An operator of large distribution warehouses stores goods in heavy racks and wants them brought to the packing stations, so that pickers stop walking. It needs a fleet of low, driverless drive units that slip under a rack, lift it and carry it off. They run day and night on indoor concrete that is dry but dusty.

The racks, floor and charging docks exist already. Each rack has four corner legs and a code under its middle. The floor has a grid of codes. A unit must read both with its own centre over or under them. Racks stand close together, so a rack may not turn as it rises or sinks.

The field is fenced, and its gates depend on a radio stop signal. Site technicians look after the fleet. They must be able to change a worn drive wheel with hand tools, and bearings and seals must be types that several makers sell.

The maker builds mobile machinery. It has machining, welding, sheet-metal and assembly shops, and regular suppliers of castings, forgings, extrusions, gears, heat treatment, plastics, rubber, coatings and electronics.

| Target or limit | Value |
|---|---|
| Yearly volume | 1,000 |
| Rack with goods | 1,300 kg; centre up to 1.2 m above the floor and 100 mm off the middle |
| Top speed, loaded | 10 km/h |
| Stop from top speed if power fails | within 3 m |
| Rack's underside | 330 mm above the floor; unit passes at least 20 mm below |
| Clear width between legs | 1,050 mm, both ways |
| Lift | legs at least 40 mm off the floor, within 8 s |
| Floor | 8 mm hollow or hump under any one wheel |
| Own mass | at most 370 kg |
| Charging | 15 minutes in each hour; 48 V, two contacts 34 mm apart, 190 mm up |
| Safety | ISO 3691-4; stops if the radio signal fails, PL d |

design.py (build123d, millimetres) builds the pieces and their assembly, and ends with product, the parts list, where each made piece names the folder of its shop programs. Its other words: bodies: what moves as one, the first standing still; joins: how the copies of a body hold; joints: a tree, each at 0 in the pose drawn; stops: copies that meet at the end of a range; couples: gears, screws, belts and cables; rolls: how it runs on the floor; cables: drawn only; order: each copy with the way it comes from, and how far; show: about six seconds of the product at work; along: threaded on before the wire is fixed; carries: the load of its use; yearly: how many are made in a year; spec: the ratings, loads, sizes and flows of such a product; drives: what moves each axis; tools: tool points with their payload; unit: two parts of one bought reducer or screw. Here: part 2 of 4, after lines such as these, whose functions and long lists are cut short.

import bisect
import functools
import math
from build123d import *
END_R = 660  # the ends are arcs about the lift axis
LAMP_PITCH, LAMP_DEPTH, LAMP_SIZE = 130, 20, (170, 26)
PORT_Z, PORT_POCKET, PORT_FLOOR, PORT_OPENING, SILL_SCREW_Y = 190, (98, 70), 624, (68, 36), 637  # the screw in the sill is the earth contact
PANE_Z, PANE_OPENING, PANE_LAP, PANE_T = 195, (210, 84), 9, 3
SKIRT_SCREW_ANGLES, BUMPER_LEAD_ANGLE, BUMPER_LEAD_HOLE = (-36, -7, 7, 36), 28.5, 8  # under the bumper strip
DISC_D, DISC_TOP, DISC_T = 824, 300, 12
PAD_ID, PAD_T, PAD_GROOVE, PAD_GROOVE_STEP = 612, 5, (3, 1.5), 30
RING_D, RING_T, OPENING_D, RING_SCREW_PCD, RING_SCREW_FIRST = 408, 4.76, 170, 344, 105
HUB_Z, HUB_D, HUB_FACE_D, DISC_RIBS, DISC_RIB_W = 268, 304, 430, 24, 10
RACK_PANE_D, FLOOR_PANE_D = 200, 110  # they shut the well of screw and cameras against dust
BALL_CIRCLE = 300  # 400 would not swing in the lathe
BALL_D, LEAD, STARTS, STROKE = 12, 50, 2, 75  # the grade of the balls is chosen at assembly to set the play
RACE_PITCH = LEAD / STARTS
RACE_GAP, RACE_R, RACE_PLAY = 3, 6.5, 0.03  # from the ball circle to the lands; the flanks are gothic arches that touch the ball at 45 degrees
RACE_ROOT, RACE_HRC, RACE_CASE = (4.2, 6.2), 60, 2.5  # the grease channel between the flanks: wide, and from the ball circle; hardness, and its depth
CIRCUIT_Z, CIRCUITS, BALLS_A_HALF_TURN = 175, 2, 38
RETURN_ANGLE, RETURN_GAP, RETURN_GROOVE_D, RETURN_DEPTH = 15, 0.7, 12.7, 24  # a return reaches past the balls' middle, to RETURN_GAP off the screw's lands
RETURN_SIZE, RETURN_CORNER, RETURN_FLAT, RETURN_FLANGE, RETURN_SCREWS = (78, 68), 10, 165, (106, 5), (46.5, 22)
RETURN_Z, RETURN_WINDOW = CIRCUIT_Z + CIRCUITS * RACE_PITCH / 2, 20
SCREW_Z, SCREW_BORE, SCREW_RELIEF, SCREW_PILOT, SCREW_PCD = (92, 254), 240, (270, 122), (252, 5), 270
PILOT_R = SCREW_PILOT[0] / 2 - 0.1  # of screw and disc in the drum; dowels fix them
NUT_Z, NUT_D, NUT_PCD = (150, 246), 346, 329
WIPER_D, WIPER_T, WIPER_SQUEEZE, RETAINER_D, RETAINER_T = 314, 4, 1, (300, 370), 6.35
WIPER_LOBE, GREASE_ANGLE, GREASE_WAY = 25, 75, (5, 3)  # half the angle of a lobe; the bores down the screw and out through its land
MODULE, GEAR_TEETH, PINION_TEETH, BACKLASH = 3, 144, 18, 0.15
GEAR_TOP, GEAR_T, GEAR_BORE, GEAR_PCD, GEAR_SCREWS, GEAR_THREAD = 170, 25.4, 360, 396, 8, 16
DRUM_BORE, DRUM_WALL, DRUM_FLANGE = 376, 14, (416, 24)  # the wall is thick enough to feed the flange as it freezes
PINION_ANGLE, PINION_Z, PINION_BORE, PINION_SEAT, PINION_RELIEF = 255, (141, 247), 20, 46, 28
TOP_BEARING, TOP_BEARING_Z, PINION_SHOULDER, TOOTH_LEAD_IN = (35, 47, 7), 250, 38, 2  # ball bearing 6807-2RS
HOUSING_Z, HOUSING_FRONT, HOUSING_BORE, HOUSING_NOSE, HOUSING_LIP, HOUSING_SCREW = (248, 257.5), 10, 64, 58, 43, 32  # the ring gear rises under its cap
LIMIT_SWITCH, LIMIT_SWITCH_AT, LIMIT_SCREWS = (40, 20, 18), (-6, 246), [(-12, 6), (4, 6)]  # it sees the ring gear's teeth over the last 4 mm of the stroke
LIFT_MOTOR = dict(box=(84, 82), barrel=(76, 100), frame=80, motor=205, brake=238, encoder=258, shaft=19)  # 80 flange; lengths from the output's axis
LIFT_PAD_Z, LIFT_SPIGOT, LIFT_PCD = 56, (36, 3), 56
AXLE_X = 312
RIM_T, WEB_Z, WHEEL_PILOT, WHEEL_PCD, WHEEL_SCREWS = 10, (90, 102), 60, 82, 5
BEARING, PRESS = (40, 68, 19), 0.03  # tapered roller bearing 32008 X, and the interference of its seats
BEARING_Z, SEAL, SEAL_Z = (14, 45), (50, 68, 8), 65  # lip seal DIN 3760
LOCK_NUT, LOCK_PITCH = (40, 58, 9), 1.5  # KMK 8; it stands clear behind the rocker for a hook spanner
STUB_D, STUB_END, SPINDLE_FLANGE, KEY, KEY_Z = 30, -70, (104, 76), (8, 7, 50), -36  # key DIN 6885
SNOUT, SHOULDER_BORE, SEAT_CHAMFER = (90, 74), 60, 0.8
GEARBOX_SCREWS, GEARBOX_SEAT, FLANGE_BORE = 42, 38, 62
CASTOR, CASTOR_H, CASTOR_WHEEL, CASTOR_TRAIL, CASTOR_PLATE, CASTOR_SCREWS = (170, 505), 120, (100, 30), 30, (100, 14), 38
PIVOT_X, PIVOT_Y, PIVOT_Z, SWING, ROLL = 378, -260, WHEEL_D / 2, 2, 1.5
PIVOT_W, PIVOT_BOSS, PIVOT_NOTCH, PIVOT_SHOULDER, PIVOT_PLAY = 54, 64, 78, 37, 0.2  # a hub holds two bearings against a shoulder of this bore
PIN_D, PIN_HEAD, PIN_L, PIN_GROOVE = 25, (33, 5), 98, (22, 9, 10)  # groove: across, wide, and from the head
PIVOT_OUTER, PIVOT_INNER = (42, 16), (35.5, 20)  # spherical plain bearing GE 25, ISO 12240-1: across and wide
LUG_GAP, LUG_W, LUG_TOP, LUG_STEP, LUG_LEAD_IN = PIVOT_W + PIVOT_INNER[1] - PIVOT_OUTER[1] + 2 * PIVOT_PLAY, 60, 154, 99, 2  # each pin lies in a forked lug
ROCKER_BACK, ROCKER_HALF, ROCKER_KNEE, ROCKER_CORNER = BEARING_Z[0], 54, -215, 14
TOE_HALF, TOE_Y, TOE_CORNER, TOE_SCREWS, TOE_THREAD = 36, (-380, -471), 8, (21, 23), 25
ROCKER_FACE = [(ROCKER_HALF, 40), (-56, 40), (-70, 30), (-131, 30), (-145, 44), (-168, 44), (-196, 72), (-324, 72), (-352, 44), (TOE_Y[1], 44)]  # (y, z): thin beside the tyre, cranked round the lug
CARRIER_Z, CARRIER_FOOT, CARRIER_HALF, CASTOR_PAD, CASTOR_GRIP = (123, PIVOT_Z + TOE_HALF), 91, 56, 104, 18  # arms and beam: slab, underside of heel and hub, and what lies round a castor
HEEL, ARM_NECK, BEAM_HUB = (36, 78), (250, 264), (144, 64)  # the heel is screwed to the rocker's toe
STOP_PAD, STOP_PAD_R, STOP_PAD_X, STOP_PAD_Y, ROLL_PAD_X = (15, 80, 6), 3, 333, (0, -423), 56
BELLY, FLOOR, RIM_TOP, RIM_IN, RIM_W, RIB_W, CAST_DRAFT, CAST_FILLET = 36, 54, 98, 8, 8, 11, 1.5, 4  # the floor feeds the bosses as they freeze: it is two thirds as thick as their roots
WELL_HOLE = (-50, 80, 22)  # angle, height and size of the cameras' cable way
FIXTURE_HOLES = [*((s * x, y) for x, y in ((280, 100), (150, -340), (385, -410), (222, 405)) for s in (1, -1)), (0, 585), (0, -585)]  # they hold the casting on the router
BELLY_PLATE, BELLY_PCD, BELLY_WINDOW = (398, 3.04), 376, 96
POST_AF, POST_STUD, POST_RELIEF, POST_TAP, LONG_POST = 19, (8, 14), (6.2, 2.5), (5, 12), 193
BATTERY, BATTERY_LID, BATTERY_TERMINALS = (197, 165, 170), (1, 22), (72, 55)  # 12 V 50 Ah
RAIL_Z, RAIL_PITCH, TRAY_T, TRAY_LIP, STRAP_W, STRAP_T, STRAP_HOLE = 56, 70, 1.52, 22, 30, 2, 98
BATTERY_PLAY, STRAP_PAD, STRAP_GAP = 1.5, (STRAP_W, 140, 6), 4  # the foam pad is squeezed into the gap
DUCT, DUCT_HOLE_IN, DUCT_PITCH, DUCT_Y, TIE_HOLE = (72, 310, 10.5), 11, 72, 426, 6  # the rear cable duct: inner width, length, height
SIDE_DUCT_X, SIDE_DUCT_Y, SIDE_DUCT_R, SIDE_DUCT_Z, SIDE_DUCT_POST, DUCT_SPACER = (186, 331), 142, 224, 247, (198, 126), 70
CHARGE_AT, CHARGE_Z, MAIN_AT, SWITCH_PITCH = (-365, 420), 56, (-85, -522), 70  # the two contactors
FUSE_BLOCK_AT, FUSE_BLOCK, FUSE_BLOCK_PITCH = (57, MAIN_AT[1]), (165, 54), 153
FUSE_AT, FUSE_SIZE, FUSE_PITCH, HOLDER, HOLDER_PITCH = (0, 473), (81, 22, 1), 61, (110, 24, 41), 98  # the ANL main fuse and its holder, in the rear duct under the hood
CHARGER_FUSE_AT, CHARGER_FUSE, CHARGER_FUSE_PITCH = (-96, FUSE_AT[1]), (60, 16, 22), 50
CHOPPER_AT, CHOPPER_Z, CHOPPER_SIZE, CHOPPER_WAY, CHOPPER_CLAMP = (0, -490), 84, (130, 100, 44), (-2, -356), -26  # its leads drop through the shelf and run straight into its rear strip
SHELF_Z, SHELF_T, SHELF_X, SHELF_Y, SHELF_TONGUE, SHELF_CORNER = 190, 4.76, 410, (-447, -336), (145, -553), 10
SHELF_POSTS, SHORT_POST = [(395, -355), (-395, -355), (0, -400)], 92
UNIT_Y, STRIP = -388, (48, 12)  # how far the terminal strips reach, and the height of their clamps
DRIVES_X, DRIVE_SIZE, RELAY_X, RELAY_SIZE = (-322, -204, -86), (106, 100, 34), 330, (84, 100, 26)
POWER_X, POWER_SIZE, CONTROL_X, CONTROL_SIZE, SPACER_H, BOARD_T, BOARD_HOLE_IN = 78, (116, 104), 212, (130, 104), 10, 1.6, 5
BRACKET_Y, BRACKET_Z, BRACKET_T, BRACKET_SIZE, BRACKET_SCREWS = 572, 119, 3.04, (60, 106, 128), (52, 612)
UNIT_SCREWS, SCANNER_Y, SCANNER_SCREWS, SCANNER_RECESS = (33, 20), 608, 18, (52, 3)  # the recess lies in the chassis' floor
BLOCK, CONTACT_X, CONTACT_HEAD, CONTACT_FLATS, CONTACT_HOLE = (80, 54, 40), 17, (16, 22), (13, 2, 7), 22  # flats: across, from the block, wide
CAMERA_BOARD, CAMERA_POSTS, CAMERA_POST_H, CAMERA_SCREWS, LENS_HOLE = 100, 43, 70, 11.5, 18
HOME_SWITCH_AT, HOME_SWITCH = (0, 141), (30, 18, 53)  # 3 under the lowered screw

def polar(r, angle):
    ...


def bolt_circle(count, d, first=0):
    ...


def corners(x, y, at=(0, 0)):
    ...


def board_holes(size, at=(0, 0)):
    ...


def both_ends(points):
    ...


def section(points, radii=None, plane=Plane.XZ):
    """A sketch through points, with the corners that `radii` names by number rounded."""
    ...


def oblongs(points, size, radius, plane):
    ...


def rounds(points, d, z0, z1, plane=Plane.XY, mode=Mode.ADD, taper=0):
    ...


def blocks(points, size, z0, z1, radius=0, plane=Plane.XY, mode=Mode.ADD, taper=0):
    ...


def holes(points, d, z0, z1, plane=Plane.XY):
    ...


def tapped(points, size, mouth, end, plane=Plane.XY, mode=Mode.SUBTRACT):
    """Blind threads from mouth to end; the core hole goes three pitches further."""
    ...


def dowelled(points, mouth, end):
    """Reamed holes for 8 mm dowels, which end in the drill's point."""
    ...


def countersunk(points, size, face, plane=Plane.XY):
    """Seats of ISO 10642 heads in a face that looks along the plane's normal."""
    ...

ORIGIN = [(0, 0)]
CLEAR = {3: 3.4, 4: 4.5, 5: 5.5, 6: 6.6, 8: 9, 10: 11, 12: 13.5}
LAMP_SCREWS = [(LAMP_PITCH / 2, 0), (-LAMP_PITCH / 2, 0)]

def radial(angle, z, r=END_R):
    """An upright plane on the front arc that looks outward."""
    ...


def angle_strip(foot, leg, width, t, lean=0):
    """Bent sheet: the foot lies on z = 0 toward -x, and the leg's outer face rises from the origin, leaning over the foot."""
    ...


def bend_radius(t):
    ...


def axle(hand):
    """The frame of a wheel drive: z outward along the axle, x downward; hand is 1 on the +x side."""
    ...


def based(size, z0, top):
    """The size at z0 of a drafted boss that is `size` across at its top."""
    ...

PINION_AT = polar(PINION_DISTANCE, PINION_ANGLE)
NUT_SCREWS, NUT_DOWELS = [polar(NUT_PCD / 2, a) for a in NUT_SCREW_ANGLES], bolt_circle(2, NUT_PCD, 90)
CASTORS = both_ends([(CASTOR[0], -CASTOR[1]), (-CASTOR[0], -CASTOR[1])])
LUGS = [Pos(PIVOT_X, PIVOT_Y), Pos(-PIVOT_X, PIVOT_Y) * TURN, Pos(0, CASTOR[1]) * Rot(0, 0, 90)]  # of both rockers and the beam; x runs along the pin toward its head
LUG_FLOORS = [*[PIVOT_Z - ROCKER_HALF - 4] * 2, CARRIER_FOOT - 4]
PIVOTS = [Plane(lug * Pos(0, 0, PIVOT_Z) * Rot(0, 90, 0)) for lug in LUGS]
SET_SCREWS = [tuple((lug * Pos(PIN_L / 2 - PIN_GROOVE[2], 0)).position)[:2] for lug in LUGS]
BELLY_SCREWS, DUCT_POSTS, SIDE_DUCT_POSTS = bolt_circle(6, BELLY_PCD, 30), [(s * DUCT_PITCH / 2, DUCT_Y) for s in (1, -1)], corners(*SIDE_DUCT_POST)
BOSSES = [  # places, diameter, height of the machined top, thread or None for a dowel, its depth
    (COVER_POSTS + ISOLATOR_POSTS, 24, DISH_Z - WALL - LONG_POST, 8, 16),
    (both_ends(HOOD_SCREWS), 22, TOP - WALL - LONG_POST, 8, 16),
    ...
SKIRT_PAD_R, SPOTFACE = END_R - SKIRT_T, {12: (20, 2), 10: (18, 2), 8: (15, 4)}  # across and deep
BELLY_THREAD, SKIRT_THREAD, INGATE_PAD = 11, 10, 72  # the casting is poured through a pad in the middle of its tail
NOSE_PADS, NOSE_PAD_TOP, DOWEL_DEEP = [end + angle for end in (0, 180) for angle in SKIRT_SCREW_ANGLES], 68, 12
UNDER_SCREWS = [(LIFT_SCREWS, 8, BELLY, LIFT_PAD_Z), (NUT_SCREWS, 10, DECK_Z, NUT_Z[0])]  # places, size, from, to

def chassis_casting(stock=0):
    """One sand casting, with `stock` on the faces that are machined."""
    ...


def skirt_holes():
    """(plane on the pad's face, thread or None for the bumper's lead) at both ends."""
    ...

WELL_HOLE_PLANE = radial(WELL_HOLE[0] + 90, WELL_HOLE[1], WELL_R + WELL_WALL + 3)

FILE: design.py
def make_chassis():
    with BuildPart() as chassis:
        add(chassis_casting())
        revolve(section([(SKIRT_PAD_R, BELLY - 1), (END_R + 20, BELLY - 1), (END_R + 20, RIM_TOP), (SKIRT_PAD_R, RIM_TOP)]), Axis.Z, mode=Mode.SUBTRACT)
        for lug, floor in zip(LUGS, LUG_FLOORS):  # the forks, and the faces under the pins' heads
            half = [(LUG_GAP / 2, floor), (LUG_GAP / 2, LUG_TOP - LUG_LEAD_IN), (LUG_GAP / 2 + LUG_LEAD_IN, LUG_TOP)]
            extrude(lug * section([*half, *((-x, z) for x, z in half[::-1])]), PIVOT_NOTCH / 2, both=True, mode=Mode.SUBTRACT)
            blocks([(PIN_L / 2 + 10, 0)], (20, PIVOT_NOTCH), LUG_STEP, LUG_TOP, plane=Plane(lug), mode=Mode.SUBTRACT)
        with BuildPart(mode=Mode.SUBTRACT):  # from above
            for points, _, top, size, depth in BOSSES:
                tapped(points, size, top, top - depth, mode=Mode.ADD) if size else rounds(points, 8, top - depth, top)
            rounds(NUT_DOWELS, 8, NUT_Z[0] - DOWEL_DEEP, NUT_Z[0])
            rounds([PINION_AT], LIFT_SPIGOT[0], LIFT_PAD_Z - LIFT_SPIGOT[1] - 1, LIFT_PAD_Z)
            rounds([PINION_AT], LIFT_SPIGOT[0] + 2 * SEAT_CHAMFER, LIFT_PAD_Z, LIFT_PAD_Z - SEAT_CHAMFER, taper=45)
            rounds(SET_SCREWS, 8, PIVOT_Z, LUG_TOP)
            rounds(FIXTURE_HOLES, CLEAR[6], BELLY, FLOOR)
        with BuildPart(mode=Mode.SUBTRACT):  # from below
            for points, size, seat, top in UNDER_SCREWS:
                rounds(points, CLEAR[size], seat, top)
                rounds(points, SPOTFACE[size][0], seat - 1, seat + SPOTFACE[size][1])
            tapped(BELLY_SCREWS, 5, BELLY, BELLY + BELLY_THREAD, mode=Mode.ADD)
        with BuildPart(mode=Mode.SUBTRACT):  # from the sides
            for plane in PIVOTS:
                rounds(ORIGIN, PIN_D, -PIN_L / 2 - 4, PIN_L / 2, plane)
                rounds(ORIGIN, PIN_D + 2 * SEAT_CHAMFER, PIN_L / 2, PIN_L / 2 - SEAT_CHAMFER, plane, taper=45)
            rounds(ORIGIN, WELL_HOLE[2], -22, 2, WELL_HOLE_PLANE)
            for plane, size in skirt_holes():
                tapped(ORIGIN, size, 0.1, -SKIRT_THREAD, plane, Mode.ADD) if size else rounds(ORIGIN, BUMPER_LEAD_HOLE, -30, 0, plane)
    return chassis.part


def post(length):
    """Hexagon bar with a stud below and a thread above."""
    with BuildPart() as bar:
        with BuildSketch():
            RegularPolygon(POST_AF / 2, 6, major_radius=False)
        extrude(amount=length)
        r, stud, neck, relief = POST_STUD[0] / 2, POST_STUD[1], POST_RELIEF[0] / 2, POST_RELIEF[1]
        revolve(section([(0, 0), (neck, 0), (neck, -relief), (r, -relief), (r, 1 - stud), (r - 1, -stud), (0, -stud)]), Axis.Z)
        tapped(ORIGIN, POST_TAP[0], length, length - POST_TAP[1])
    return bar.part


def make_long_post():
    return post(LONG_POST)


def make_short_post():
    return post(SHORT_POST)


# ---------------------------------------------------------------- suspension
GEARBOX_HOLES, ROCKER_CORE, ROCKER_PIVOT, HEEL_Y = corners(GEARBOX_SCREWS, GEARBOX_SCREWS), 54, PIVOT_X - AXLE_X, TOE_Y[1] + HEEL[1] / 2
ROCKER_HUB, TOE_SEAT = (ROCKER_PIVOT - PIVOT_W / 2, ROCKER_PIVOT + PIVOT_W / 2), ROCKER_FACE[-1][1] - SPOTFACE[12][1]
TOE_HOLES, TOE_DOWELS = corners(*TOE_SCREWS, (0, HEEL_Y)), [(0, HEEL_Y + s * TOE_SCREWS[1]) for s in (1, -1)]
PIVOT_SEAT = (PIVOT_OUTER[0] - PRESS, PIVOT_W / 2 - PIVOT_OUTER[1])  # across, and its floor from the hub's middle


def pivot_bore(place):
    """The two bearing seats of a hub, about the z of `place`."""
    r, floor, face = PIVOT_SEAT[0] / 2, PIVOT_SEAT[1], PIVOT_W / 2
    half = [(PIVOT_SHOULDER / 2, floor), (r, floor), (r, face - SEAT_CHAMFER), (r + SEAT_CHAMFER, face), (0, face)]
    add(place * Solid.revolve(section([*half, *((x, -z) for x, z in half[::-1])]).face(), 360, Axis.Z), mode=Mode.SUBTRACT)


def rocker_casting(stock=0):
    """It stands in the frame of its wheel drive, and is parted at its flat back; both sides of the robot take the same one."""
    half = [(ROCKER_HALF, ROCKER_HALF), (ROCKER_HALF, ROCKER_KNEE), *((TOE_HALF, y) for y in TOE_Y)]
    crank = max(z for _, z in ROCKER_FACE)
    with BuildPart() as casting:
        outline = section([*half, *((-x, y) for x, y in half[::-1])], {**dict.fromkeys(range(8), ROCKER_CORNER), 3: TOE_CORNER, 4: TOE_CORNER}, Plane.XY.offset(ROCKER_BACK))
        extrude(outline, crank - ROCKER_BACK, dir=(0, 0, 1), taper=CAST_DRAFT)
        side = section([*ROCKER_FACE, (TOE_Y[1], ROCKER_BACK), (ROCKER_HALF, ROCKER_BACK)], dict.fromkeys(range(1, len(ROCKER_FACE) - 1), 8), Plane.YZ)
        extrude(side, ROCKER_HALF, both=True, mode=Mode.INTERSECT)
        for y, (d, top), face in ((0, SNOUT, ROCKER_FACE[0][1]), (PIVOT_Y, (PIVOT_BOSS, ROCKER_HUB[1]), crank)):
            rounds([(0, y)], based(d, face, top), face, top + stock, taper=CAST_DRAFT)
            fillet(casting.faces().filter_by_position(Axis.Z, face - 0.01, face + 0.01)[0].inner_wires()[0].edges(), CAST_FILLET)
    return casting.part


def make_rocker():
    r, shoulder, inner = (BEARING[1] - PRESS) / 2, SHOULDER_BORE / 2, BEARING_Z[0] + BEARING[2]
    with BuildPart() as rocker:
        add(rocker_casting())
        revolve(section([(0, ROCKER_BACK), (r + SEAT_CHAMFER, ROCKER_BACK), (r, ROCKER_BACK + SEAT_CHAMFER), (r, inner), (shoulder, inner), (shoulder, BEARING_Z[1]), (r, BEARING_Z[1]),
                         (r, SNOUT[1] - SEAT_CHAMFER), (r + SEAT_CHAMFER, SNOUT[1]), (0, SNOUT[1])]), Axis.Z, mode=Mode.SUBTRACT)
        holes(GEARBOX_HOLES, CLEAR[8], ROCKER_BACK, GEARBOX_SEAT)
        holes(GEARBOX_HOLES, SPOTFACE[8][0], GEARBOX_SEAT, SNOUT[1])
        blocks([(0, PIVOT_Y)], (2 * ROCKER_HALF, PIVOT_NOTCH), ROCKER_BACK, ROCKER_HUB[0], mode=Mode.SUBTRACT)
        pivot_bore(Pos(0, PIVOT_Y, ROCKER_PIVOT))
        holes(TOE_HOLES, CLEAR[12], ROCKER_BACK, TOE_SEAT)
        holes(TOE_HOLES, SPOTFACE[12][0], TOE_SEAT, SNOUT[1])
        holes(TOE_DOWELS, 8, ROCKER_BACK, ROCKER_BACK + DOWEL_DEEP)
    return rocker.part


# Arms and beam stand where they do in the robot, and are parted at their flat tops.
HEEL_X, CARRIER_TOP, EYE_SEAT, EYE_THREAD = AXLE_X + ROCKER_BACK, CARRIER_Z[1], (26, CARRIER_Z[1] - 2), 20
HEEL_PLANE = Plane(axle(1))


def castor_holes(castors):
    return [point for castor in castors for point in corners(CASTOR_SCREWS, CASTOR_SCREWS, castor)]


def carrier_slab(outline, radii, castors, stock):
    """The slab of an arm or the beam, with a pad under it for each castor."""
    extrude(section(outline, radii, Plane.XY.offset(CARRIER_TOP)), CARRIER_Z[0] - CARRIER_TOP, taper=CAST_DRAFT)
    blocks(castors, (CASTOR_PAD, CASTOR_PAD), CARRIER_Z[0], CASTOR_H - stock, 12, taper=CAST_DRAFT)


def carrier_holes(castors):
    """For the castors' screws and the eye bolts above them."""
    holes(castor_holes(castors), CLEAR[12], CASTOR_H, CARRIER_TOP)
    holes(castor_holes(castors), SPOTFACE[12][0], CASTOR_H + CASTOR_GRIP, CARRIER_TOP)
    holes(castors, *EYE_SEAT, CARRIER_TOP)
    tapped(castors, 10, EYE_SEAT[1], EYE_SEAT[1] - EYE_THREAD)


def arm_casting(stock=0):
    """The left one; its heel reaches past the face that is milled on it."""
    _, inner_back, inner_front, outer_front = corners(CARRIER_HALF, CARRIER_HALF, CASTORS[0])
    back, front, end = TOE_Y[1] + HEEL[1], TOE_Y[1], HEEL_X + 4
    with BuildPart() as arm:
        carrier_slab([(end, front), (end, back), (ARM_NECK[0], back), inner_back, inner_front, outer_front, (ARM_NECK[1], front)], dict.fromkeys(range(2, 7), 14), CASTORS[:1], stock)
        blocks([((HEEL_X - HEEL[0] + end) / 2, HEEL_Y)], (end - HEEL_X + HEEL[0], HEEL[1]), CARRIER_TOP, CARRIER_FOOT, taper=CAST_DRAFT)
        fillet(arm.edges().sort_by_distance((HEEL_X - HEEL[0], HEEL_Y, CARRIER_Z[0]))[0], 2 * CAST_FILLET)
    return arm.part


def make_left_arm():
    """Reaches from a rocker's toe in over its front castor."""
    with BuildPart() as arm:
        add(arm_casting())
        split(bisect_by=Plane.YZ.offset(HEEL_X), keep=Keep.BOTTOM)
        carrier_holes(CASTORS[:1])
        tapped(TOE_HOLES, 12, ROCKER_BACK, ROCKER_BACK - TOE_THREAD, HEEL_PLANE)
        holes(TOE_DOWELS, 8, ROCKER_BACK - DOWEL_DEEP, ROCKER_BACK, HEEL_PLANE)
    return arm.part


def make_right_arm():
    with BuildPart() as arm:
        mirror(make_left_arm(), Plane.YZ)
    return arm.part


def beam_casting(stock=0):
    quarter = [(BEAM_HUB[0] / 2 + 8, BEAM_HUB[1] / 2), *((CASTOR[0] + s * CARRIER_HALF, CARRIER_HALF) for s in (-1, 1))]
    half = [*quarter, *((x, -y) for x, y in quarter[::-1])]
    with BuildPart() as beam:
        carrier_slab([(x, CASTOR[1] + y) for x, y in both_ends(half)], dict.fromkeys(range(12), 14), CASTORS[2:], stock)
        blocks([(0, CASTOR[1])], BEAM_HUB, CARRIER_TOP, CARRIER_FOOT, taper=CAST_DRAFT)
        fillet([beam.edges().sort_by_distance((s * BEAM_HUB[0] / 2, CASTOR[1], CARRIER_Z[0]))[0] for s in (1, -1)], CAST_FILLET)
    return beam.part


def make_castor_beam():
    """It rolls on its pin, so both rear castors bear alike: 35 MPa beside the hub at the drives' peak."""
    with BuildPart() as beam:
        add(beam_casting())
        blocks([(0, CASTOR[1] + s * (PIVOT_W / 2 + 5)) for s in (1, -1)], (PIVOT_NOTCH, 10), CARRIER_FOOT, CARRIER_TOP, mode=Mode.SUBTRACT)
        pivot_bore(PIVOTS[2].location)
        carrier_holes(CASTORS[2:])
    return beam.part


def make_stop_pad():
    with BuildPart() as pad:
        blocks(ORIGIN, STOP_PAD[:2], 0, STOP_PAD[2], STOP_PAD_R)
    return pad.part


def turned(profile, radii=None):
    """A piece of one (radius, z) outline."""
    with BuildPart() as piece:
        revolve(section(profile, radii), Axis.Z)
    return piece.part


PIN_R = PIN_D / 2 - 0.04
PIN_PROFILE = [(PIN_R - 1.5, -PIN_L), (PIN_R, 1.5 - PIN_L), (PIN_R, 0), (PIN_HEAD[0] / 2, 0), (PIN_HEAD[0] / 2, PIN_HEAD[1] - 1), (PIN_HEAD[0] / 2 - 1, PIN_HEAD[1])]


def make_pivot_pin():
    """Its head stops on the lug, with the groove under the set screw."""
    d, width, at = PIN_GROOVE
    with BuildPart() as pin:
        revolve(section([(0, -PIN_L), *PIN_PROFILE, (0, PIN_HEAD[1])]), Axis.Z)
        revolve(oblongs([(d / 2 + 5, -at)], (10, width), 0, Plane.XZ), Axis.Z, mode=Mode.SUBTRACT)
    return pin.part


def washer(bore, d, t):
    with BuildPart() as ring:
        rounds(ORIGIN, d, 0, t)
        holes(ORIGIN, bore, 0, t)
    return ring.part


# ---------------------------------------------------------------- wheel drive
SEAT_END, THREAD_Z = BEARING_Z[1] + BEARING[2], (3, BEARING_Z[0] - 1.5)
THREAD_RELIEF = (37.6, 2.65)
SPINDLE_END, JOURNAL_D = WEB_Z[0] + 8, BEARING[0] + PRESS


def spindle_profile(stock=0):
    """From the stub's end to the wheel's pilot, with `stock` on the ground journal and seal land."""
    stub, thread, journal, land, flange, pilot = STUB_D / 2 - 0.02, LOCK_NUT[0] / 2, JOURNAL_D / 2 + stock, SEAL[0] / 2 + stock, SPINDLE_FLANGE[0] / 2, WHEEL_PILOT / 2 - 0.02
    return [(stub - 1, STUB_END), (stub, STUB_END + 1), (stub, THREAD_Z[0]), (thread - 1.2, THREAD_Z[0]), (thread, THREAD_Z[0] + 1.2), (thread, THREAD_Z[1] + 1), (journal, THREAD_Z[1] + 2),
            (journal, SEAT_END), (land - 1, SEAT_END), (land, SEAT_END + 2), (land, SPINDLE_FLANGE[1]), (flange, SPINDLE_FLANGE[1]), (flange, WEB_Z[0]),
            (pilot, WEB_Z[0]), (pilot, SPINDLE_END - 1), (pilot - 1, SPINDLE_END)]


WHEEL_HOLES = bolt_circle(WHEEL_SCREWS, WHEEL_PCD)
KEY_SEAT = 4


def keyway(key, at, floor, top, mode=Mode.SUBTRACT):
    """A round-ended key or its seat on the +x side of a shaft, from radius floor to top."""
    with BuildSketch(Plane.YZ.offset(floor)) as slot:
        with Locations((0, at)):
            SlotOverall(key[2], key[0], rotation=90)
    extrude(slot.sketch, top - floor, mode=mode)


def make_spindle():
    with BuildPart() as spindle:
        revolve(section([(0, STUB_END), *spindle_profile(), (0, SPINDLE_END)]), Axis.Z)
        revolve(oblongs([(THREAD_RELIEF[0] / 2 + 5, THREAD_Z[1] + THREAD_RELIEF[1] / 2)], (10, THREAD_RELIEF[1]), 0, Plane.XZ), Axis.Z, mode=Mode.SUBTRACT)
        holes(WHEEL_HOLES, 10, SPINDLE_FLANGE[1], WEB_Z[0])
        keyway(KEY, KEY_Z, STUB_D / 2 - KEY_SEAT, STUB_D)
    return spindle.part


# ---------------------------------------------------------------- lift; screw and nut stand where they do in the robot, fully down
# Both are rings of bearing steel. Their races are induction hardened and lapped, and bear 2200 MPa at worst of the 4200 that they may; lands, pilot and seats are ground.
BALL_R = BALL_CIRCLE / 2
SCREW_R, NUT_R = BALL_R - RACE_GAP, BALL_R + RACE_GAP
RACE_OFFSET = (RACE_R - BALL_D / 2 - RACE_PLAY) / math.sqrt(2)  # a flank's centre lies so far beyond the ball's, both ways
RETURN_FACE_R = SCREW_R + RETURN_GAP
HUB_SCREWS, HUB_DOWELS = bolt_circle(12, SCREW_PCD), bolt_circle(2, SCREW_PCD, 15)
RETAINER_SCREWS = NUT_SCREWS
RACE_THREADS = {"hub": 18, "seat": 17, "retainer": 16, "return": 8}  # depths
GREASE_AT, GREASE_THREAD = polar(SCREW_PCD / 2, GREASE_ANGLE), 8
GREASE_PLANE = radial(GREASE_ANGLE + 90, CIRCUIT_Z + LEAD * GREASE_ANGLE / 360 + 1.5 * RACE_PITCH, SCREW_R)  # on the land between the upper balls and the wiper
GREASE_FLOOR = GREASE_PLANE.origin.Z - GREASE_WAY[1]
GEAR_HOLES, GEAR_DOWELS = bolt_circle(GEAR_SCREWS, GEAR_PCD), bolt_circle(2, GEAR_PCD, 180 / GEAR_SCREWS)


def flank(angle):
    """(depth from the ball circle, half width) of a race where its normal stands `angle` degrees off the axis."""
    aside, depth = polar(RACE_R, angle)
    return depth - RACE_OFFSET, aside - RACE_OFFSET


FLANK_ANGLES = (math.degrees(math.asin((RACE_GAP + RACE_OFFSET) / RACE_R)), 58)  # at the land and at the grease channel


def cut_races(side, z0, z1):
    """The right-hand races between z0 and z1; side is -1 on the screw and 1 in the nut."""
    with BuildSketch(Plane.XZ) as arch:
        with BuildLine():
            flanks = [ThreePointArc([(BALL_R + side * depth, s * aside) for depth, aside in map(flank, (10, 45, FLANK_ANGLES[1]))]) for s in (1, -1)]
            Line(flanks[0] @ 0, flanks[1] @ 0)
            Polyline(flanks[0] @ 1, *((BALL_R + side * RACE_ROOT[1], s * RACE_ROOT[0] / 2) for s in (1, -1)), flanks[1] @ 1)
        make_face()
    turn = Solid.sweep(arch.sketch.face(), Edge.make_helix(LEAD, LEAD, BALL_R), is_frenet=True)
    for k in range(math.floor((z0 - LEAD - CIRCUIT_Z) / RACE_PITCH), math.ceil((z1 - CIRCUIT_Z) / RACE_PITCH) + 1):
        add(Pos(0, 0, CIRCUIT_Z + k * RACE_PITCH) * turn, mode=Mode.SUBTRACT)


def make_lift_screw():
    (z0, z1), bore, pilot = SCREW_Z, SCREW_BORE / 2, PILOT_R
    with BuildPart() as screw:
        revolve(section([(SCREW_RELIEF[0] / 2, z0), (SCREW_R - 1, z0), (SCREW_R, z0 + 1), (SCREW_R, z1), (pilot, z1), (pilot, z1 + SCREW_PILOT[1] - 1), (pilot - 1, z1 + SCREW_PILOT[1]),
                         (bore, z1 + SCREW_PILOT[1]), (bore, z0 + SCREW_RELIEF[1]), (SCREW_RELIEF[0] / 2, z0 + SCREW_RELIEF[1])], {9: 0.8}).rotate(Axis.Z, 97), Axis.Z)
        cut_races(-1, z0, z1)
        tapped(HUB_SCREWS, 10, z1, z1 - RACE_THREADS["hub"])
        dowelled(HUB_DOWELS, z1, z1 - DOWEL_DEEP)
        holes([GREASE_AT], GREASE_WAY[0], GREASE_FLOOR, z1)
        holes(ORIGIN, GREASE_WAY[1], SCREW_PCD / 2 - SCREW_R, 1, GREASE_PLANE)
    return screw.part


def window_plane(angle):
    return Plane((*polar(RETURN_FLAT, angle), RETURN_Z), x_dir=(*polar(1, angle + 90), 0), z_dir=(*polar(1, angle), 0))


def make_lift_nut():
    (z0, z1), r = NUT_Z, NUT_D / 2
    with BuildPart() as nut:
        revolve(section([(NUT_R, z0), (r - 1, z0), (r, z0 + 1), (r, z1), (WIPER_D / 2, z1), (WIPER_D / 2, z1 - WIPER_T), (NUT_R, z1 - WIPER_T)]).rotate(Axis.Z, 97), Axis.Z)
        cut_races(1, z0, z1)
        for angle in (0, 180):
            blocks(ORIGIN, (NUT_D, RETURN_SIZE[1] + 2), 0, 20, plane=window_plane(angle), mode=Mode.SUBTRACT)
            blocks(ORIGIN, RETURN_SIZE, -RETURN_WINDOW, 0, RETURN_CORNER, window_plane(angle), Mode.SUBTRACT)
            tapped(corners(*RETURN_SCREWS), 4, 0, -RACE_THREADS["return"], window_plane(angle))
        tapped(NUT_SCREWS, 10, z0, z0 + RACE_THREADS["seat"])
        dowelled(NUT_DOWELS, z0, z0 + DOWEL_DEEP)
        tapped(RETAINER_SCREWS, 8, z1, z1 - RACE_THREADS["retainer"])
    return nut.part


def ball_track(angle):
    """A ball's centre `angle` degrees past a return, in the lower circuit: it leaves its race, crosses the screw's land and joins the race below."""
    shift = math.sin(max(-1, min(1, angle / RETURN_ANGLE)) * math.pi / 2)
    aside = RACE_PITCH / 2 * (1 - abs(shift))
    edge = math.sqrt(RACE_R**2 - RACE_GAP**2)  # it swings round the land's edge, clear of it
    rise = math.sqrt(RACE_R**2 - max(0, edge - aside) ** 2) - RACE_GAP
    return Vector(*polar(BALL_R + rise, angle), CIRCUIT_Z + RACE_PITCH / 2 * (1 - shift) + LEAD * angle / 360)


def ball_places():
    """(angle, place) of every ball, evenly spaced along the circuits."""
    track = Edge.make_spline([ball_track(a) for a in range(-90, 91)])
    half = [track @ ((k + 0.5) / BALLS_A_HALF_TURN) for k in range(BALLS_A_HALF_TURN)]
    points = [Vector(s * p.X, s * p.Y, p.Z + circuit * RACE_PITCH) for s in (1, -1) for p in half for circuit in range(CIRCUITS)]
    return [(round(math.degrees(math.atan2(p.Y, p.X)), 1) % 360, p) for p in points]


def return_track(circuit):
    """The middle of a return's groove, as the return sees it: its flange's seat is z = 0."""
    return [window_plane(0).to_local_coords(ball_track(a) + Vector(0, 0, circuit * RACE_PITCH)) for a in range(-RETURN_ANGLE - 4, RETURN_ANGLE + 5)]


RETURN_BODY = [side - 0.2 for side in RETURN_SIZE]


def return_section(point, along):
    """Across a return's groove: a half circle, and straight walls that push a ball aside at its equator."""
    across = along.cross(Vector(0, 0, 1)).normalized() * RETURN_GROOVE_D / 2
    a, b, wall = point + across, point - across, Vector(0, 0, -BALL_D)
    return Wire([Edge.make_three_point_arc(a, point + across.cross(along), b), *Wire.make_polygon([b, b + wall, a + wall, a], close=False).edges()])


def make_ball_return():
    with BuildPart() as block:
        blocks(ORIGIN, RETURN_BODY, -RETURN_DEPTH, 0, RETURN_CORNER)
        blocks(ORIGIN, (RETURN_FLANGE[0], RETURN_SIZE[1]), 0, RETURN_FLANGE[1])
        holes([(0, -RETURN_FLAT)], 2 * RETURN_FACE_R, -50, 50, Plane.XZ)
        for circuit in range(CIRCUITS):
            track = Edge.make_spline(return_track(circuit))
            stations = [(track @ (k / 60), track % (k / 60)) for k in range(61)]
            ends = [(point, Vector(along.X, along.Y).normalized()) for point, along in (stations[0], stations[-1])]
            add(Solid.make_loft([return_section(*station) for station in (ends[0], *stations[1:-1], ends[1])]), mode=Mode.SUBTRACT)
        holes(corners(*RETURN_SCREWS), CLEAR[4], 0, RETURN_FLANGE[1])
        countersunk(corners(*RETURN_SCREWS), 4, RETURN_FLANGE[1])
    return block.part


WIPER_SIZE = (2 * SCREW_R - WIPER_SQUEEZE, WIPER_D - 0.4, WIPER_T + WIPER_SQUEEZE)


WIPER_TURN = 360 * ((NUT_Z[1] - WIPER_T / 2 - CIRCUIT_Z) % RACE_PITCH) / LEAD  # where a race passes under it


def wiper_bore():
    """It bears on the screw's lands, and a lobe reaches into each race."""
    r, root = WIPER_SIZE[0] / 2, BALL_R - RACE_ROOT[1] - 0.1
    with BuildSketch() as bore:
        with BuildLine():
            for lobe in (0, 180):
                ThreePointArc(polar(r, lobe - WIPER_LOBE), polar(root, lobe), polar(r, lobe + WIPER_LOBE))
                ThreePointArc(polar(r, lobe + WIPER_LOBE), polar(r, lobe + 90), polar(r, lobe + 180 - WIPER_LOBE))
        make_face()
    return bore.sketch


def make_wiper():
    with BuildPart() as wiper:
        rounds(ORIGIN, WIPER_SIZE[1], 0, WIPER_SIZE[2])
        extrude(wiper_bore(), WIPER_SIZE[2], dir=(0, 0, 1), mode=Mode.SUBTRACT)
    return wiper.part

def make_retainer():
    """Holds the wiper, and is the hard stop of both ends: the drum lands on it, and the ring gear rises against it."""
    with BuildPart() as ring:
        add(washer(*RETAINER_D, RETAINER_T))
        holes(RETAINER_SCREWS, CLEAR[8], 0, RETAINER_T)
        countersunk(RETAINER_SCREWS, 8, RETAINER_T)
    return ring.part


DRUM_Z = (GEAR_TOP, SCREW_Z[1], HUB_Z)  # rim, underside of the web, top
DRUM_PAD_R = DRUM_BORE / 2 - 10


def drum_casting(stock=0):
    """A gravity die casting, parted at its rim."""
    (z0, z1, z2), r, lean = DRUM_Z, DRUM_BORE / 2, math.tan(math.radians(2))
    bore, flange, skirt, low, high = SCREW_PILOT[0] / 2 - stock, z0 + DRUM_FLANGE[1], DRUM_FLANGE[0] / 2, z0 - stock, z2 + stock
    points = [(r + (z1 - low) * lean, low), (skirt + (flange - low) * lean, low), (skirt, flange), (r + DRUM_WALL + (z2 - flange) * lean, flange), (r + DRUM_WALL - stock * lean, high),
              (bore - 0.7 * bool(stock), high), (bore, z1 - stock), (DRUM_PAD_R - stock, z1 - stock), (DRUM_PAD_R + 2, z1 + 2), (r - 2 * lean, z1 + 2)]
    return turned(points, {3: 3, 9: 3})


def make_gear_drum():
    z0, z1, z2 = DRUM_Z
    with BuildPart() as drum:
        add(drum_casting())
        chamfer(drum.edges().filter_by(GeomType.CIRCLE).filter_by(lambda e: abs(e.radius - SCREW_PILOT[0] / 2) < 0.01), SEAT_CHAMFER)
        holes([GREASE_AT], GREASE_WAY[0], z1, z2)
        holes(HUB_SCREWS, CLEAR[10], z1, z2)
        holes(HUB_DOWELS, 8, z1, z2)
        tapped(GEAR_HOLES, 8, z0, z0 + GEAR_THREAD)
        holes(GEAR_DOWELS, 8, z0, z0 + DOWEL_DEEP)
    return drum.part


def gear_outline(teeth):
    """Involute teeth of 20 degrees, the first on +x."""
    pitch = MODULE * teeth / 2
    base, tip, root = pitch * math.cos(math.radians(20)), pitch + MODULE, pitch - 1.25 * MODULE

    def half_width(r):
        roll = math.acos(base / max(r, base))
        return math.degrees((math.pi * MODULE / 2 - BACKLASH) / (2 * pitch) + math.tan(math.radians(20)) - math.radians(20) - math.tan(roll) + roll)

    low = max(root, base)
    radii = [low + (tip - low) * f for f in (0, 0.15, 0.4, 0.7, 1)]
    edges = []
    for k in range(teeth):
        middle, step = 360 * k / teeth, 360 / teeth
        up, down = ([polar(r, middle + s * half_width(r)) for r in radii] for s in (-1, 1))
        feet = polar(root, middle - half_width(low)), polar(root, middle + half_width(low))
        edges += [Edge.make_spline(up), Edge.make_three_point_arc(up[-1], polar(tip, middle), down[-1]), Edge.make_spline(down),
                  Edge.make_three_point_arc(feet[1], polar(root, middle + step / 2), polar(root, middle + step - half_width(low)))]
        edges += [Edge.make_line(feet[0], up[0]), Edge.make_line(down[0], feet[1])] if base > root else []
    return Face(Wire(edges))


GEAR_COUNTERBORE = (15, 9)


def make_ring_gear():
    with BuildPart() as gear:
        extrude(gear_outline(GEAR_TEETH), GEAR_T, dir=(0, 0, 1))
        with BuildPart(mode=Mode.SUBTRACT):
            rounds(ORIGIN, GEAR_BORE, 0, GEAR_T)
            rounds(GEAR_DOWELS, 8, 0, GEAR_T)
            rounds(GEAR_HOLES, CLEAR[8], 0, GEAR_T)
            rounds(GEAR_HOLES, GEAR_COUNTERBORE[0], 0, GEAR_COUNTERBORE[1])
    return gear.part


PINION_L, PINION_KEY, PINION_KEYWAY = PINION_Z[1] - PINION_Z[0], (6, 6, 36), 12.8  # key DIN 6885
PINION_R, PINION_END, LIFT_FACE = MODULE * (PINION_TEETH + 2) / 2, TOP_BEARING_Z + TOP_BEARING[2] - PINION_Z[0], LIFT_PAD_Z + LIFT_MOTOR["box"][1]
TOP_PRESS = 0.015


def pinion_top(stock=0):
    """From the end of the journal down to the teeth, with `stock` on the ground journal."""
    journal, seat = (TOP_BEARING[0] + TOP_PRESS) / 2 + stock, PINION_END - TOP_BEARING[2]
    return [(journal - stock - 0.5, PINION_END), (journal, PINION_END - 0.5 - stock), (journal, seat), (PINION_SHOULDER / 2, seat), (PINION_SHOULDER / 2, PINION_L),
            (PINION_R - TOOTH_LEAD_IN, PINION_L), (PINION_R, PINION_L - TOOTH_LEAD_IN)]


def make_pinion():
    """Long enough for the ring gear's whole climb, and borne at both ends."""
    r = PINION_BORE / 2
    with BuildPart() as pinion:
        extrude(gear_outline(PINION_TEETH), PINION_END, dir=(0, 0, 1))
        revolve(section([*pinion_top()[:-1], (PINION_R + 1, PINION_L - TOOTH_LEAD_IN - 1), (PINION_R + 1, PINION_END)]), Axis.Z, mode=Mode.SUBTRACT)
        revolve(section([(PINION_R - TOOTH_LEAD_IN, 0), (PINION_R + 1, 0), (PINION_R + 1, TOOTH_LEAD_IN + 1)]), Axis.Z, mode=Mode.SUBTRACT)
        revolve(section([(0, 0), (r + SEAT_CHAMFER, 0), (r, SEAT_CHAMFER), (r, PINION_SEAT), (PINION_RELIEF / 2, PINION_SEAT), (PINION_RELIEF / 2, PINION_END), (0, PINION_END)]), Axis.Z, mode=Mode.SUBTRACT)
        blocks([(PINION_KEYWAY / 2, 0)], (PINION_KEYWAY, PINION_KEY[0]), 0, PINION_SEAT, mode=Mode.SUBTRACT)
    return pinion.part


HOUSING_HALF, (HOUSING_CAP, HOUSING_H) = LIFT_MOTOR["box"][0] / 2, (z - LIFT_FACE for z in HOUSING_Z)
HOUSING_HOLES, HOUSING_CORNER, LIMIT_THREAD = [(s * HOUSING_SCREW, -HOUSING_SCREW) for s in (1, -1)], 10, 10
LIMIT_PLANE = Plane.YZ.offset(HOUSING_HALF).shift_origin((HOUSING_HALF, LIMIT_SWITCH_AT[0], LIMIT_SWITCH_AT[1] - LIFT_FACE))


def housing_plan():
    with BuildSketch() as plan:
        with Locations((0, HOUSING_FRONT)):
            Rectangle(2 * HOUSING_HALF, HOUSING_HALF + HOUSING_FRONT, align=(Align.CENTER, Align.MAX))
        Circle(HOUSING_NOSE / 2)
        fillet([v for v in vertices() if abs(v.Y - HOUSING_FRONT) < 0.01 and abs(v.X) < HOUSING_HALF - 1], HOUSING_CORNER)
    return plan.sketch


def make_pinion_housing():
    """It stands on the lift gearbox, open toward the ring gear, and holds the pinion's top bearing."""
    bore, seat = TOP_BEARING[1] - TOP_PRESS, TOP_BEARING_Z - LIFT_FACE
    with BuildPart() as housing:
        extrude(housing_plan(), HOUSING_H)
        holes(ORIGIN, HOUSING_BORE, 0, HOUSING_CAP)
        blocks([(0, HOUSING_HALF / 2)], (HOUSING_BORE, HOUSING_HALF), 0, HOUSING_CAP, mode=Mode.SUBTRACT)
        blocks([(0, HOUSING_FRONT + HOUSING_HALF / 2)], (2 * HOUSING_HALF, HOUSING_HALF), 0, HOUSING_CAP, mode=Mode.SUBTRACT)
        holes(ORIGIN, HOUSING_LIP, HOUSING_CAP, seat)
        holes(ORIGIN, bore, seat, HOUSING_H)
        rounds(ORIGIN, bore + 1, HOUSING_H, HOUSING_H - 0.5, mode=Mode.SUBTRACT, taper=45)
        holes(HOUSING_HOLES, CLEAR[8], 0, HOUSING_H)
        holes(HOUSING_HOLES, GEAR_COUNTERBORE[0], HOUSING_H - GEAR_COUNTERBORE[1], HOUSING_H)
        tapped(LIMIT_SCREWS, 3, 0, -LIMIT_THREAD, LIMIT_PLANE)
    return housing.part


# ---------------------------------------------------------------- disc
DISC_R, RING_SEAT = DISC_D / 2, DISC_TOP - RING_T
RING_SCREWS = bolt_circle(3, RING_SCREW_PCD, RING_SCREW_FIRST)
HUB_SEAT, RING_POCKET, RING_THREAD, PILOT_END = 284, RING_D + 3, 9, HUB_Z - SCREW_PILOT[1]


def disc_casting(stock=0):
    """A ribbed plate, parted at its top face."""
    top, under, low, face = DISC_TOP + stock, DISC_TOP - DISC_T, HUB_Z - stock, HUB_FACE_D / 2
    bore, pilot, hub = OPENING_D / 2 - stock, PILOT_R + stock, HUB_D / 2
    with BuildPart() as disc:
        revolve(section([(bore, top), (DISC_R + stock + 0.4 * bool(stock), top), (DISC_R + stock, under), (face + 20, under), (face, under - 5), (hub + 1, under - 5), (hub, low),
                         (pilot + 0.2 * bool(stock), low), (pilot, low - SCREW_PILOT[1]), (bore - 1 * bool(stock), low - SCREW_PILOT[1])], {5: CAST_FILLET}), Axis.Z)
        side = section([(hub - 6, under + 2), (hub - 6, low), (face - 20 * bool(stock), low), (face, HUB_Z), (DISC_R - 8, under - 1), (DISC_R - 7, under + 2)] if stock else
                       [(hub - 6, under + 2), (hub - 6, low), (face, HUB_Z), (DISC_R - 8, under - 1), (DISC_R - 7, under + 2)])
        wedge = section([(-DISC_RIB_W / 2 - 0.8, under + 4), (DISC_RIB_W / 2 + 0.8, under + 4), (DISC_RIB_W / 2, HUB_Z - 6), (-DISC_RIB_W / 2, HUB_Z - 6)], plane=Plane.YZ)
        one = Solid.extrude(Pos(0, 10, 0) * side.face(), (0, -20, 0)) & Solid.extrude(wedge.face(), (DISC_R, 0, 0))
        with PolarLocations(0, DISC_RIBS):
            add(one)
    return disc.part


def make_disc():
    with BuildPart() as disc:
        add(disc_casting())
        chamfer(disc.faces().sort_by(Axis.Z)[0].outer_wire().edges(), SEAT_CHAMFER)
        holes(ORIGIN, RING_POCKET, RING_SEAT, DISC_TOP)
        holes([GREASE_AT], GREASE_WAY[0], HUB_Z, HUB_SEAT)
        holes([GREASE_AT], 6, HUB_SEAT - GREASE_THREAD, HUB_SEAT)
        holes(HUB_SCREWS, CLEAR[10], HUB_Z, DISC_TOP)
        holes([*HUB_SCREWS, GREASE_AT], SPOTFACE[10][0], HUB_SEAT, DISC_TOP)
        holes(HUB_DOWELS, 8, HUB_Z, HUB_Z + DOWEL_DEEP)
        tapped(RING_SCREWS, 5, RING_SEAT, RING_SEAT - RING_THREAD)
    return disc.part


RING_EDGE = 2


def make_inner_ring():
    with BuildPart() as ring:
        add(washer(OPENING_D, RING_D, RING_T))
        fillet(ring.faces().sort_by(Axis.Z)[-1].inner_wires()[0].edges(), RING_EDGE)
        holes(RING_SCREWS, CLEAR[5], 0, RING_T)
        countersunk(RING_SCREWS, 5, RING_T)
    return ring.part


def pane(d):
    with BuildPart() as sheet:
        rounds(ORIGIN, d, 0, PANE_T)
    return sheet.part


def make_rack_pane():
    return pane(RACK_PANE_D)


def make_floor_pane():
    return pane(FLOOR_PANE_D)


def make_pad():
    """Half of the rubber ring that carries the rack."""
    inner, (width, depth) = PAD_ID / 2, PAD_GROOVE
    with BuildPart() as pad:
        revolve(section([(inner, 0), (DISC_R, 0), (DISC_R - 0.5, PAD_T), (inner + 0.5, PAD_T)], {2: 1.5, 3: 1.5}), Axis.Z, 180)
        blocks(ORIGIN, (2 * DISC_D, 2), -1, PAD_T + 1, mode=Mode.SUBTRACT, taper=-3)
        for angle in range(PAD_GROOVE_STEP, 180, PAD_GROOVE_STEP):
            blocks([((inner + DISC_R) / 2, 0)], (DISC_R - inner + 10, width), PAD_T - depth, PAD_T + 1, plane=Plane.XY.rotated((0, 0, angle)), mode=Mode.SUBTRACT, taper=-10)
    return pad.part


# ---------------------------------------------------------------- trays, brackets and boards
TRAY_HALF, TRAY_EAR = BATTERY[0] / 2 - BATTERY_LID[0] + BATTERY_PLAY, STRAP_HOLE + 10
BATTERY_Z, STRAP_HALF, STRAP_H = RAIL_Z + TRAY_T, BATTERY[1] / 2 + BATTERY_PLAY, BATTERY[2] + STRAP_GAP
STRAP_HOLES = [(0, STRAP_HOLE), (0, -STRAP_HOLE)]
TRAY_LENGTH, TRAY_EAR_R = BATTERY[1] + 4, 4


def channel(half_width, length, height):
    t, r = TRAY_T, bend_radius(TRAY_T)
    half = [(half_width + t, 0), (half_width + t, height), (half_width, height), (half_width, t)]
    extrude(section([*half, *((-x, z) for x, z in half[::-1])], {0: r + t, 3: r, 4: r, 7: r + t}), length / 2, both=True)


def make_battery_tray():
    with BuildPart() as tray:
        channel(TRAY_HALF, TRAY_LENGTH, TRAY_LIP)
        blocks(ORIGIN, (STRAP_W, 2 * TRAY_EAR), 0, TRAY_T, TRAY_EAR_R)
        holes(STRAP_HOLES, CLEAR[6], 0, TRAY_T)
    return tray.part


DUCT_OFFSET = DUCT[0] / 2 - DUCT_HOLE_IN  # of its middle from its screws
DUCT_SCREWS = [(-DUCT_OFFSET, s * DUCT_PITCH / 2) for s in (1, -1)]
TIE_HOLES = [(x, y) for x in (-DUCT_OFFSET, 0, DUCT_OFFSET) for y in (20 - DUCT[1] / 2, 0, DUCT[1] / 2 - 20)]
HOLDER_SCREWS = [(x + s * pitch / 2, y) for (x, y), pitch in ((FUSE_AT, HOLDER_PITCH), (CHARGER_FUSE_AT, CHARGER_FUSE_PITCH)) for s in (1, -1)]
DUCT_HOLDER_HOLES = [(y - DUCT_Y - DUCT_OFFSET, -x) for x, y in HOLDER_SCREWS]


def make_cable_duct():
    """The harness is tied down in it, behind the batteries; the fuse holders stand along its back."""
    with BuildPart() as duct:
        channel(DUCT[0] / 2, *DUCT[1:])
        holes(DUCT_SCREWS, CLEAR[5], 0, TRAY_T)
        holes(DUCT_HOLDER_HOLES, CLEAR[4], 0, TRAY_T)
        holes(TIE_HOLES, TIE_HOLE, 0, TRAY_T)
    return duct.part


SIDE_DUCT_SCREWS = [(SIDE_DUCT_POST[0] - SIDE_DUCT_X[1], s * SIDE_DUCT_POST[1]) for s in (1, -1)]
SIDE_TIE_HOLES = [(x, y) for x in (-95, -78, -61, -20) for y in (-100, 100)] + [(x, 0) for x in (-78, -61, -20)]


def make_side_duct():
    """The harness is tied down on it, clear of ring gear, gearmotor and tyre; its lip rises from the origin."""
    with BuildPart() as duct:
        angle_strip(SIDE_DUCT_X[1] - SIDE_DUCT_X[0], DUCT[2], 2 * SIDE_DUCT_Y, TRAY_T)
        holes([(-SIDE_DUCT_X[1], 0)], 2 * SIDE_DUCT_R, 0, TRAY_T)
        holes(SIDE_DUCT_SCREWS, CLEAR[5], 0, TRAY_T)
        holes(SIDE_TIE_HOLES, TIE_HOLE, 0, TRAY_T)
    return duct.part


def make_strap_pad():
    with BuildPart() as pad:
        blocks(ORIGIN, STRAP_PAD[:2], 0, STRAP_PAD[2], TRAY_EAR_R)
    return pad.part


def make_battery_strap():
    t, r = STRAP_T, bend_radius(STRAP_T)
    half = [(TRAY_EAR, 0), (TRAY_EAR, t), (STRAP_HALF + t, t), (STRAP_HALF + t, STRAP_H + t)]
    inside = [(STRAP_HALF, STRAP_H), (STRAP_HALF, 0)]
    points = [*half, *((-y, z) for y, z in half[::-1]), *((-y, z) for y, z in inside[::-1]), *inside]
    with BuildPart() as strap:
        extrude(section(points, {2: r, 3: r + t, 4: r + t, 5: r, 8: r + t, 9: r, 10: r, 11: r + t}, Plane.YZ), STRAP_W / 2, both=True)
        holes(STRAP_HOLES, CLEAR[6], 0, t)
    return strap.part


SHELF_UNIT_HOLES = [p for x in DRIVES_X for p in board_holes(DRIVE_SIZE, (x, UNIT_Y))] + board_holes(RELAY_SIZE, (RELAY_X, UNIT_Y))
SHELF_BOARD_HOLES = board_holes(POWER_SIZE, (POWER_X, UNIT_Y)) + board_holes(CONTROL_SIZE, (CONTROL_X, UNIT_Y))


SHELF_SWITCH_HOLES = [(x + s * pitch / 2, y) for (x, y), pitch in ((MAIN_AT, SWITCH_PITCH), (FUSE_BLOCK_AT, FUSE_BLOCK_PITCH)) for s in (1, -1)]


def shelf_plan():
    half = [(SHELF_X, SHELF_Y[1]), (SHELF_X, SHELF_Y[0]), (SHELF_TONGUE[0], SHELF_Y[0]), SHELF_TONGUE]
    return section([*half, *((-x, y) for x, y in half[::-1])], dict.fromkeys(range(8), SHELF_CORNER), Plane.XY)


def make_shelf():
    """The heat-sink plate of the drives and boards; its tongue carries main contactor and fuse block."""
    with BuildPart() as shelf:
        extrude(shelf_plan(), SHELF_T, dir=(0, 0, 1))
        holes(SHELF_POSTS, CLEAR[5], 0, SHELF_T)
        holes([CHOPPER_WAY], WELL_HOLE[2], 0, SHELF_T)
        for size, points in ((5, SHELF_SWITCH_HOLES), (4, SHELF_UNIT_HOLES), (3, SHELF_BOARD_HOLES)):
            holes(points, size, 0, SHELF_T)
    return shelf.part


# The end bracket's shelf points along its -x; it carries the sensors at the front and the charging block at the rear.
BRACKET_SHELF_HOLES = [(BRACKET_Y - BRACKET_SCREWS[1], s * BRACKET_SCREWS[0]) for s in (1, -1)]
BRACKET_SCANNER_HOLES = [(BRACKET_Y - SCANNER_Y, s * SCANNER_SCREWS) for s in (1, -1)]
BRACKET_UNIT_HOLES = corners(*UNIT_SCREWS, (0, PORT_Z - BRACKET_Z))
BRACKET_CONTACT_HOLES = [(s * CONTACT_X, PORT_Z - BRACKET_Z) for s in (1, -1)]


def make_end_bracket():
    with BuildPart() as bracket:
        angle_strip(*BRACKET_SIZE, BRACKET_T)
        holes(BRACKET_SHELF_HOLES, CLEAR[6], 0, BRACKET_T)
        holes(BRACKET_SCANNER_HOLES, CLEAR[3], 0, BRACKET_T)
        holes(BRACKET_UNIT_HOLES, CLEAR[4], -BRACKET_T, 0, Plane.YZ)
        holes(BRACKET_CONTACT_HOLES, CONTACT_HOLE, -BRACKET_T, 0, Plane.YZ)
    return bracket.part


CONTACTS = [(CONTACT_X, 0), (-CONTACT_X, 0)]
CONTACT_TAIL, CONTACT_THREAD, BLOCK_BORE, BLOCK_THREAD = BLOCK[2] + 22, (8, 25), 8.2, 12
CONTACT_PROFILE = [(3, -CONTACT_TAIL), (4, 1 - CONTACT_TAIL), (4, 0), (CONTACT_HEAD[0] / 2, 0), (CONTACT_HEAD[0] / 2, CONTACT_HEAD[1] - 3), (CONTACT_HEAD[0] / 2 - 3, CONTACT_HEAD[1])]


def make_charge_block():
    with BuildPart() as block:
        blocks(ORIGIN, BLOCK[:2], 0, BLOCK[2])
        holes(CONTACTS, BLOCK_BORE, 0, BLOCK[2])
        tapped(corners(*UNIT_SCREWS), 4, 0, BLOCK_THREAD)
    return block.part


def make_charge_contact():
    """The end of its tail is threaded M8. Its lug is clamped between two nuts, metal on metal, while a spanner holds the flats."""
    with BuildPart() as contact:
        revolve(section([(0, -CONTACT_TAIL), *CONTACT_PROFILE, (0, CONTACT_HEAD[1])]), Axis.Z)
        blocks([(s * (CONTACT_FLATS[0] / 2 + 5), 0) for s in (1, -1)], (10, CONTACT_HEAD[0]), CONTACT_FLATS[1], sum(CONTACT_FLATS[1:]), mode=Mode.SUBTRACT)
    return contact.part


CAMERA_HOLES = corners(CAMERA_POSTS, CAMERA_POSTS)
HOME_HOLES = [(HOME_SWITCH_AT[0] + s * 9, HOME_SWITCH_AT[1]) for s in (1, -1)]


def make_belly_plate():
    with BuildPart() as plate:
        add(washer(BELLY_WINDOW, *BELLY_PLATE))
        holes(BELLY_SCREWS, CLEAR[5], 0, BELLY_PLATE[1])
        holes(HOME_HOLES, CLEAR[4], 0, BELLY_PLATE[1])
        holes(CAMERA_HOLES, 4, 0, BELLY_PLATE[1])
    return plate.part


BOARD_CORNER = 3
BOARDS = {  # size, and (places, diameter) of the holes
    "control": (CONTROL_SIZE, [(board_holes(CONTROL_SIZE), 3.2)]),
    "power": (POWER_SIZE, [(board_holes(POWER_SIZE), 3.2)]),
    "lamp": (LAMP_SIZE, [(LAMP_SCREWS, 3.2)]),
    "camera": ((CAMERA_BOARD, CAMERA_BOARD), [(CAMERA_HOLES, 4.3), (corners(CAMERA_SCREWS, CAMERA_SCREWS), 3.2), (ORIGIN, LENS_HOLE)]),
}


def board(name):
    size, drilled = BOARDS[name]
    with BuildPart() as laminate:
        blocks(ORIGIN, size, 0, BOARD_T, BOARD_CORNER)
        for points, d in drilled:
            holes(points, d, 0, BOARD_T)
    return laminate.part


def make_control_board():
    return board("control")


def make_power_board():
    return board("power")


def make_lamp_board():
    return board("lamp")


def make_camera_board():
    return board("camera")


# ---------------------------------------------------------------- bought parts, to their catalogue sizes
HEAD_D, SOCKET = {3: 5.5, 4: 7, 5: 8.5, 6: 10, 8: 13, 10: 16, 12: 18}, {3: 2.5, 4: 3, 5: 4, 6: 5, 8: 6, 10: 8, 12: 10}
NUT, WASHER = {4: (7, 3.2), 8: (13, 6.8)}, {8: (8.4, 16, 1.6)}


def hexagon(across, z0, z1, mode=Mode.ADD):
    with BuildSketch(Plane.XY.offset(z0)) as flats:
        RegularPolygon(across / 2, 6, major_radius=False)
    extrude(flats.sketch, z1 - z0, mode=mode)


@functools.cache
def fastener(name):
    """A screw, nut, washer or dowel by its standard's name."""
    kind, size = name.split()
    d, *length = (float(word) for word in size.lstrip("M").split("x"))
    r, end = d / 2, -length[0] if length else 0
    tip = [(0, end), (r - 0.4, end), (r, end + 0.4)]
    with BuildPart() as part:
        if kind == "ISO4762":
            head = HEAD_D[d] / 2
            revolve(section([*tip, (r, 0), (head, 0), (head, 0.9 * d), (head - 0.1 * d, d), (0, d)]), Axis.Z)
            hexagon(SOCKET[d], 0.45 * d, d, Mode.SUBTRACT)
        elif kind == "ISO10642":
            revolve(section([*tip, (r, -0.62 * d), (1.12 * d, 0), (0, 0)]), Axis.Z)
            hexagon(SOCKET[min(d - 1, 6)], -0.4 * d, 0, Mode.SUBTRACT)
        elif kind == "TAPPING":
            revolve(section([(0, end), (0.1 * d, end), (r, end + 0.8 * d), (r, 0), (0.95 * d, 0), (0.95 * d, 0.48 * d), (0.62 * d, 0.83 * d), (0, 0.83 * d)]), Axis.Z)
            for slot in ((d, 0.2 * d), (0.2 * d, d)):
                blocks(ORIGIN, slot, 0.35 * d, d, mode=Mode.SUBTRACT)
        elif kind == "ISO7380":
            revolve(section([*tip, (r, 0), (0.95 * d, 0), (0.95 * d, 0.1 * d), (0.75 * d, 0.37 * d), (0.4 * d, 0.55 * d), (0, 0.55 * d)]), Axis.Z)
            hexagon(0.6 * d, 0.15 * d, d, Mode.SUBTRACT)
        elif kind == "ISO4026":
            revolve(section([*tip, (r, 0), (0, 0)]), Axis.Z)
            hexagon(r, -0.55 * d, 0, Mode.SUBTRACT)
        elif kind == "ISO2338":
            rounds(ORIGIN, d, 0, length[0])
            chamfer(part.edges().filter_by(GeomType.CIRCLE), 0.8)
        elif kind == "ISO7089":
            add(washer(*WASHER[d]))
        else:
            hexagon(NUT[d][0], 0, NUT[d][1])
            holes(ORIGIN, d, 0, NUT[d][1])
    return part.part
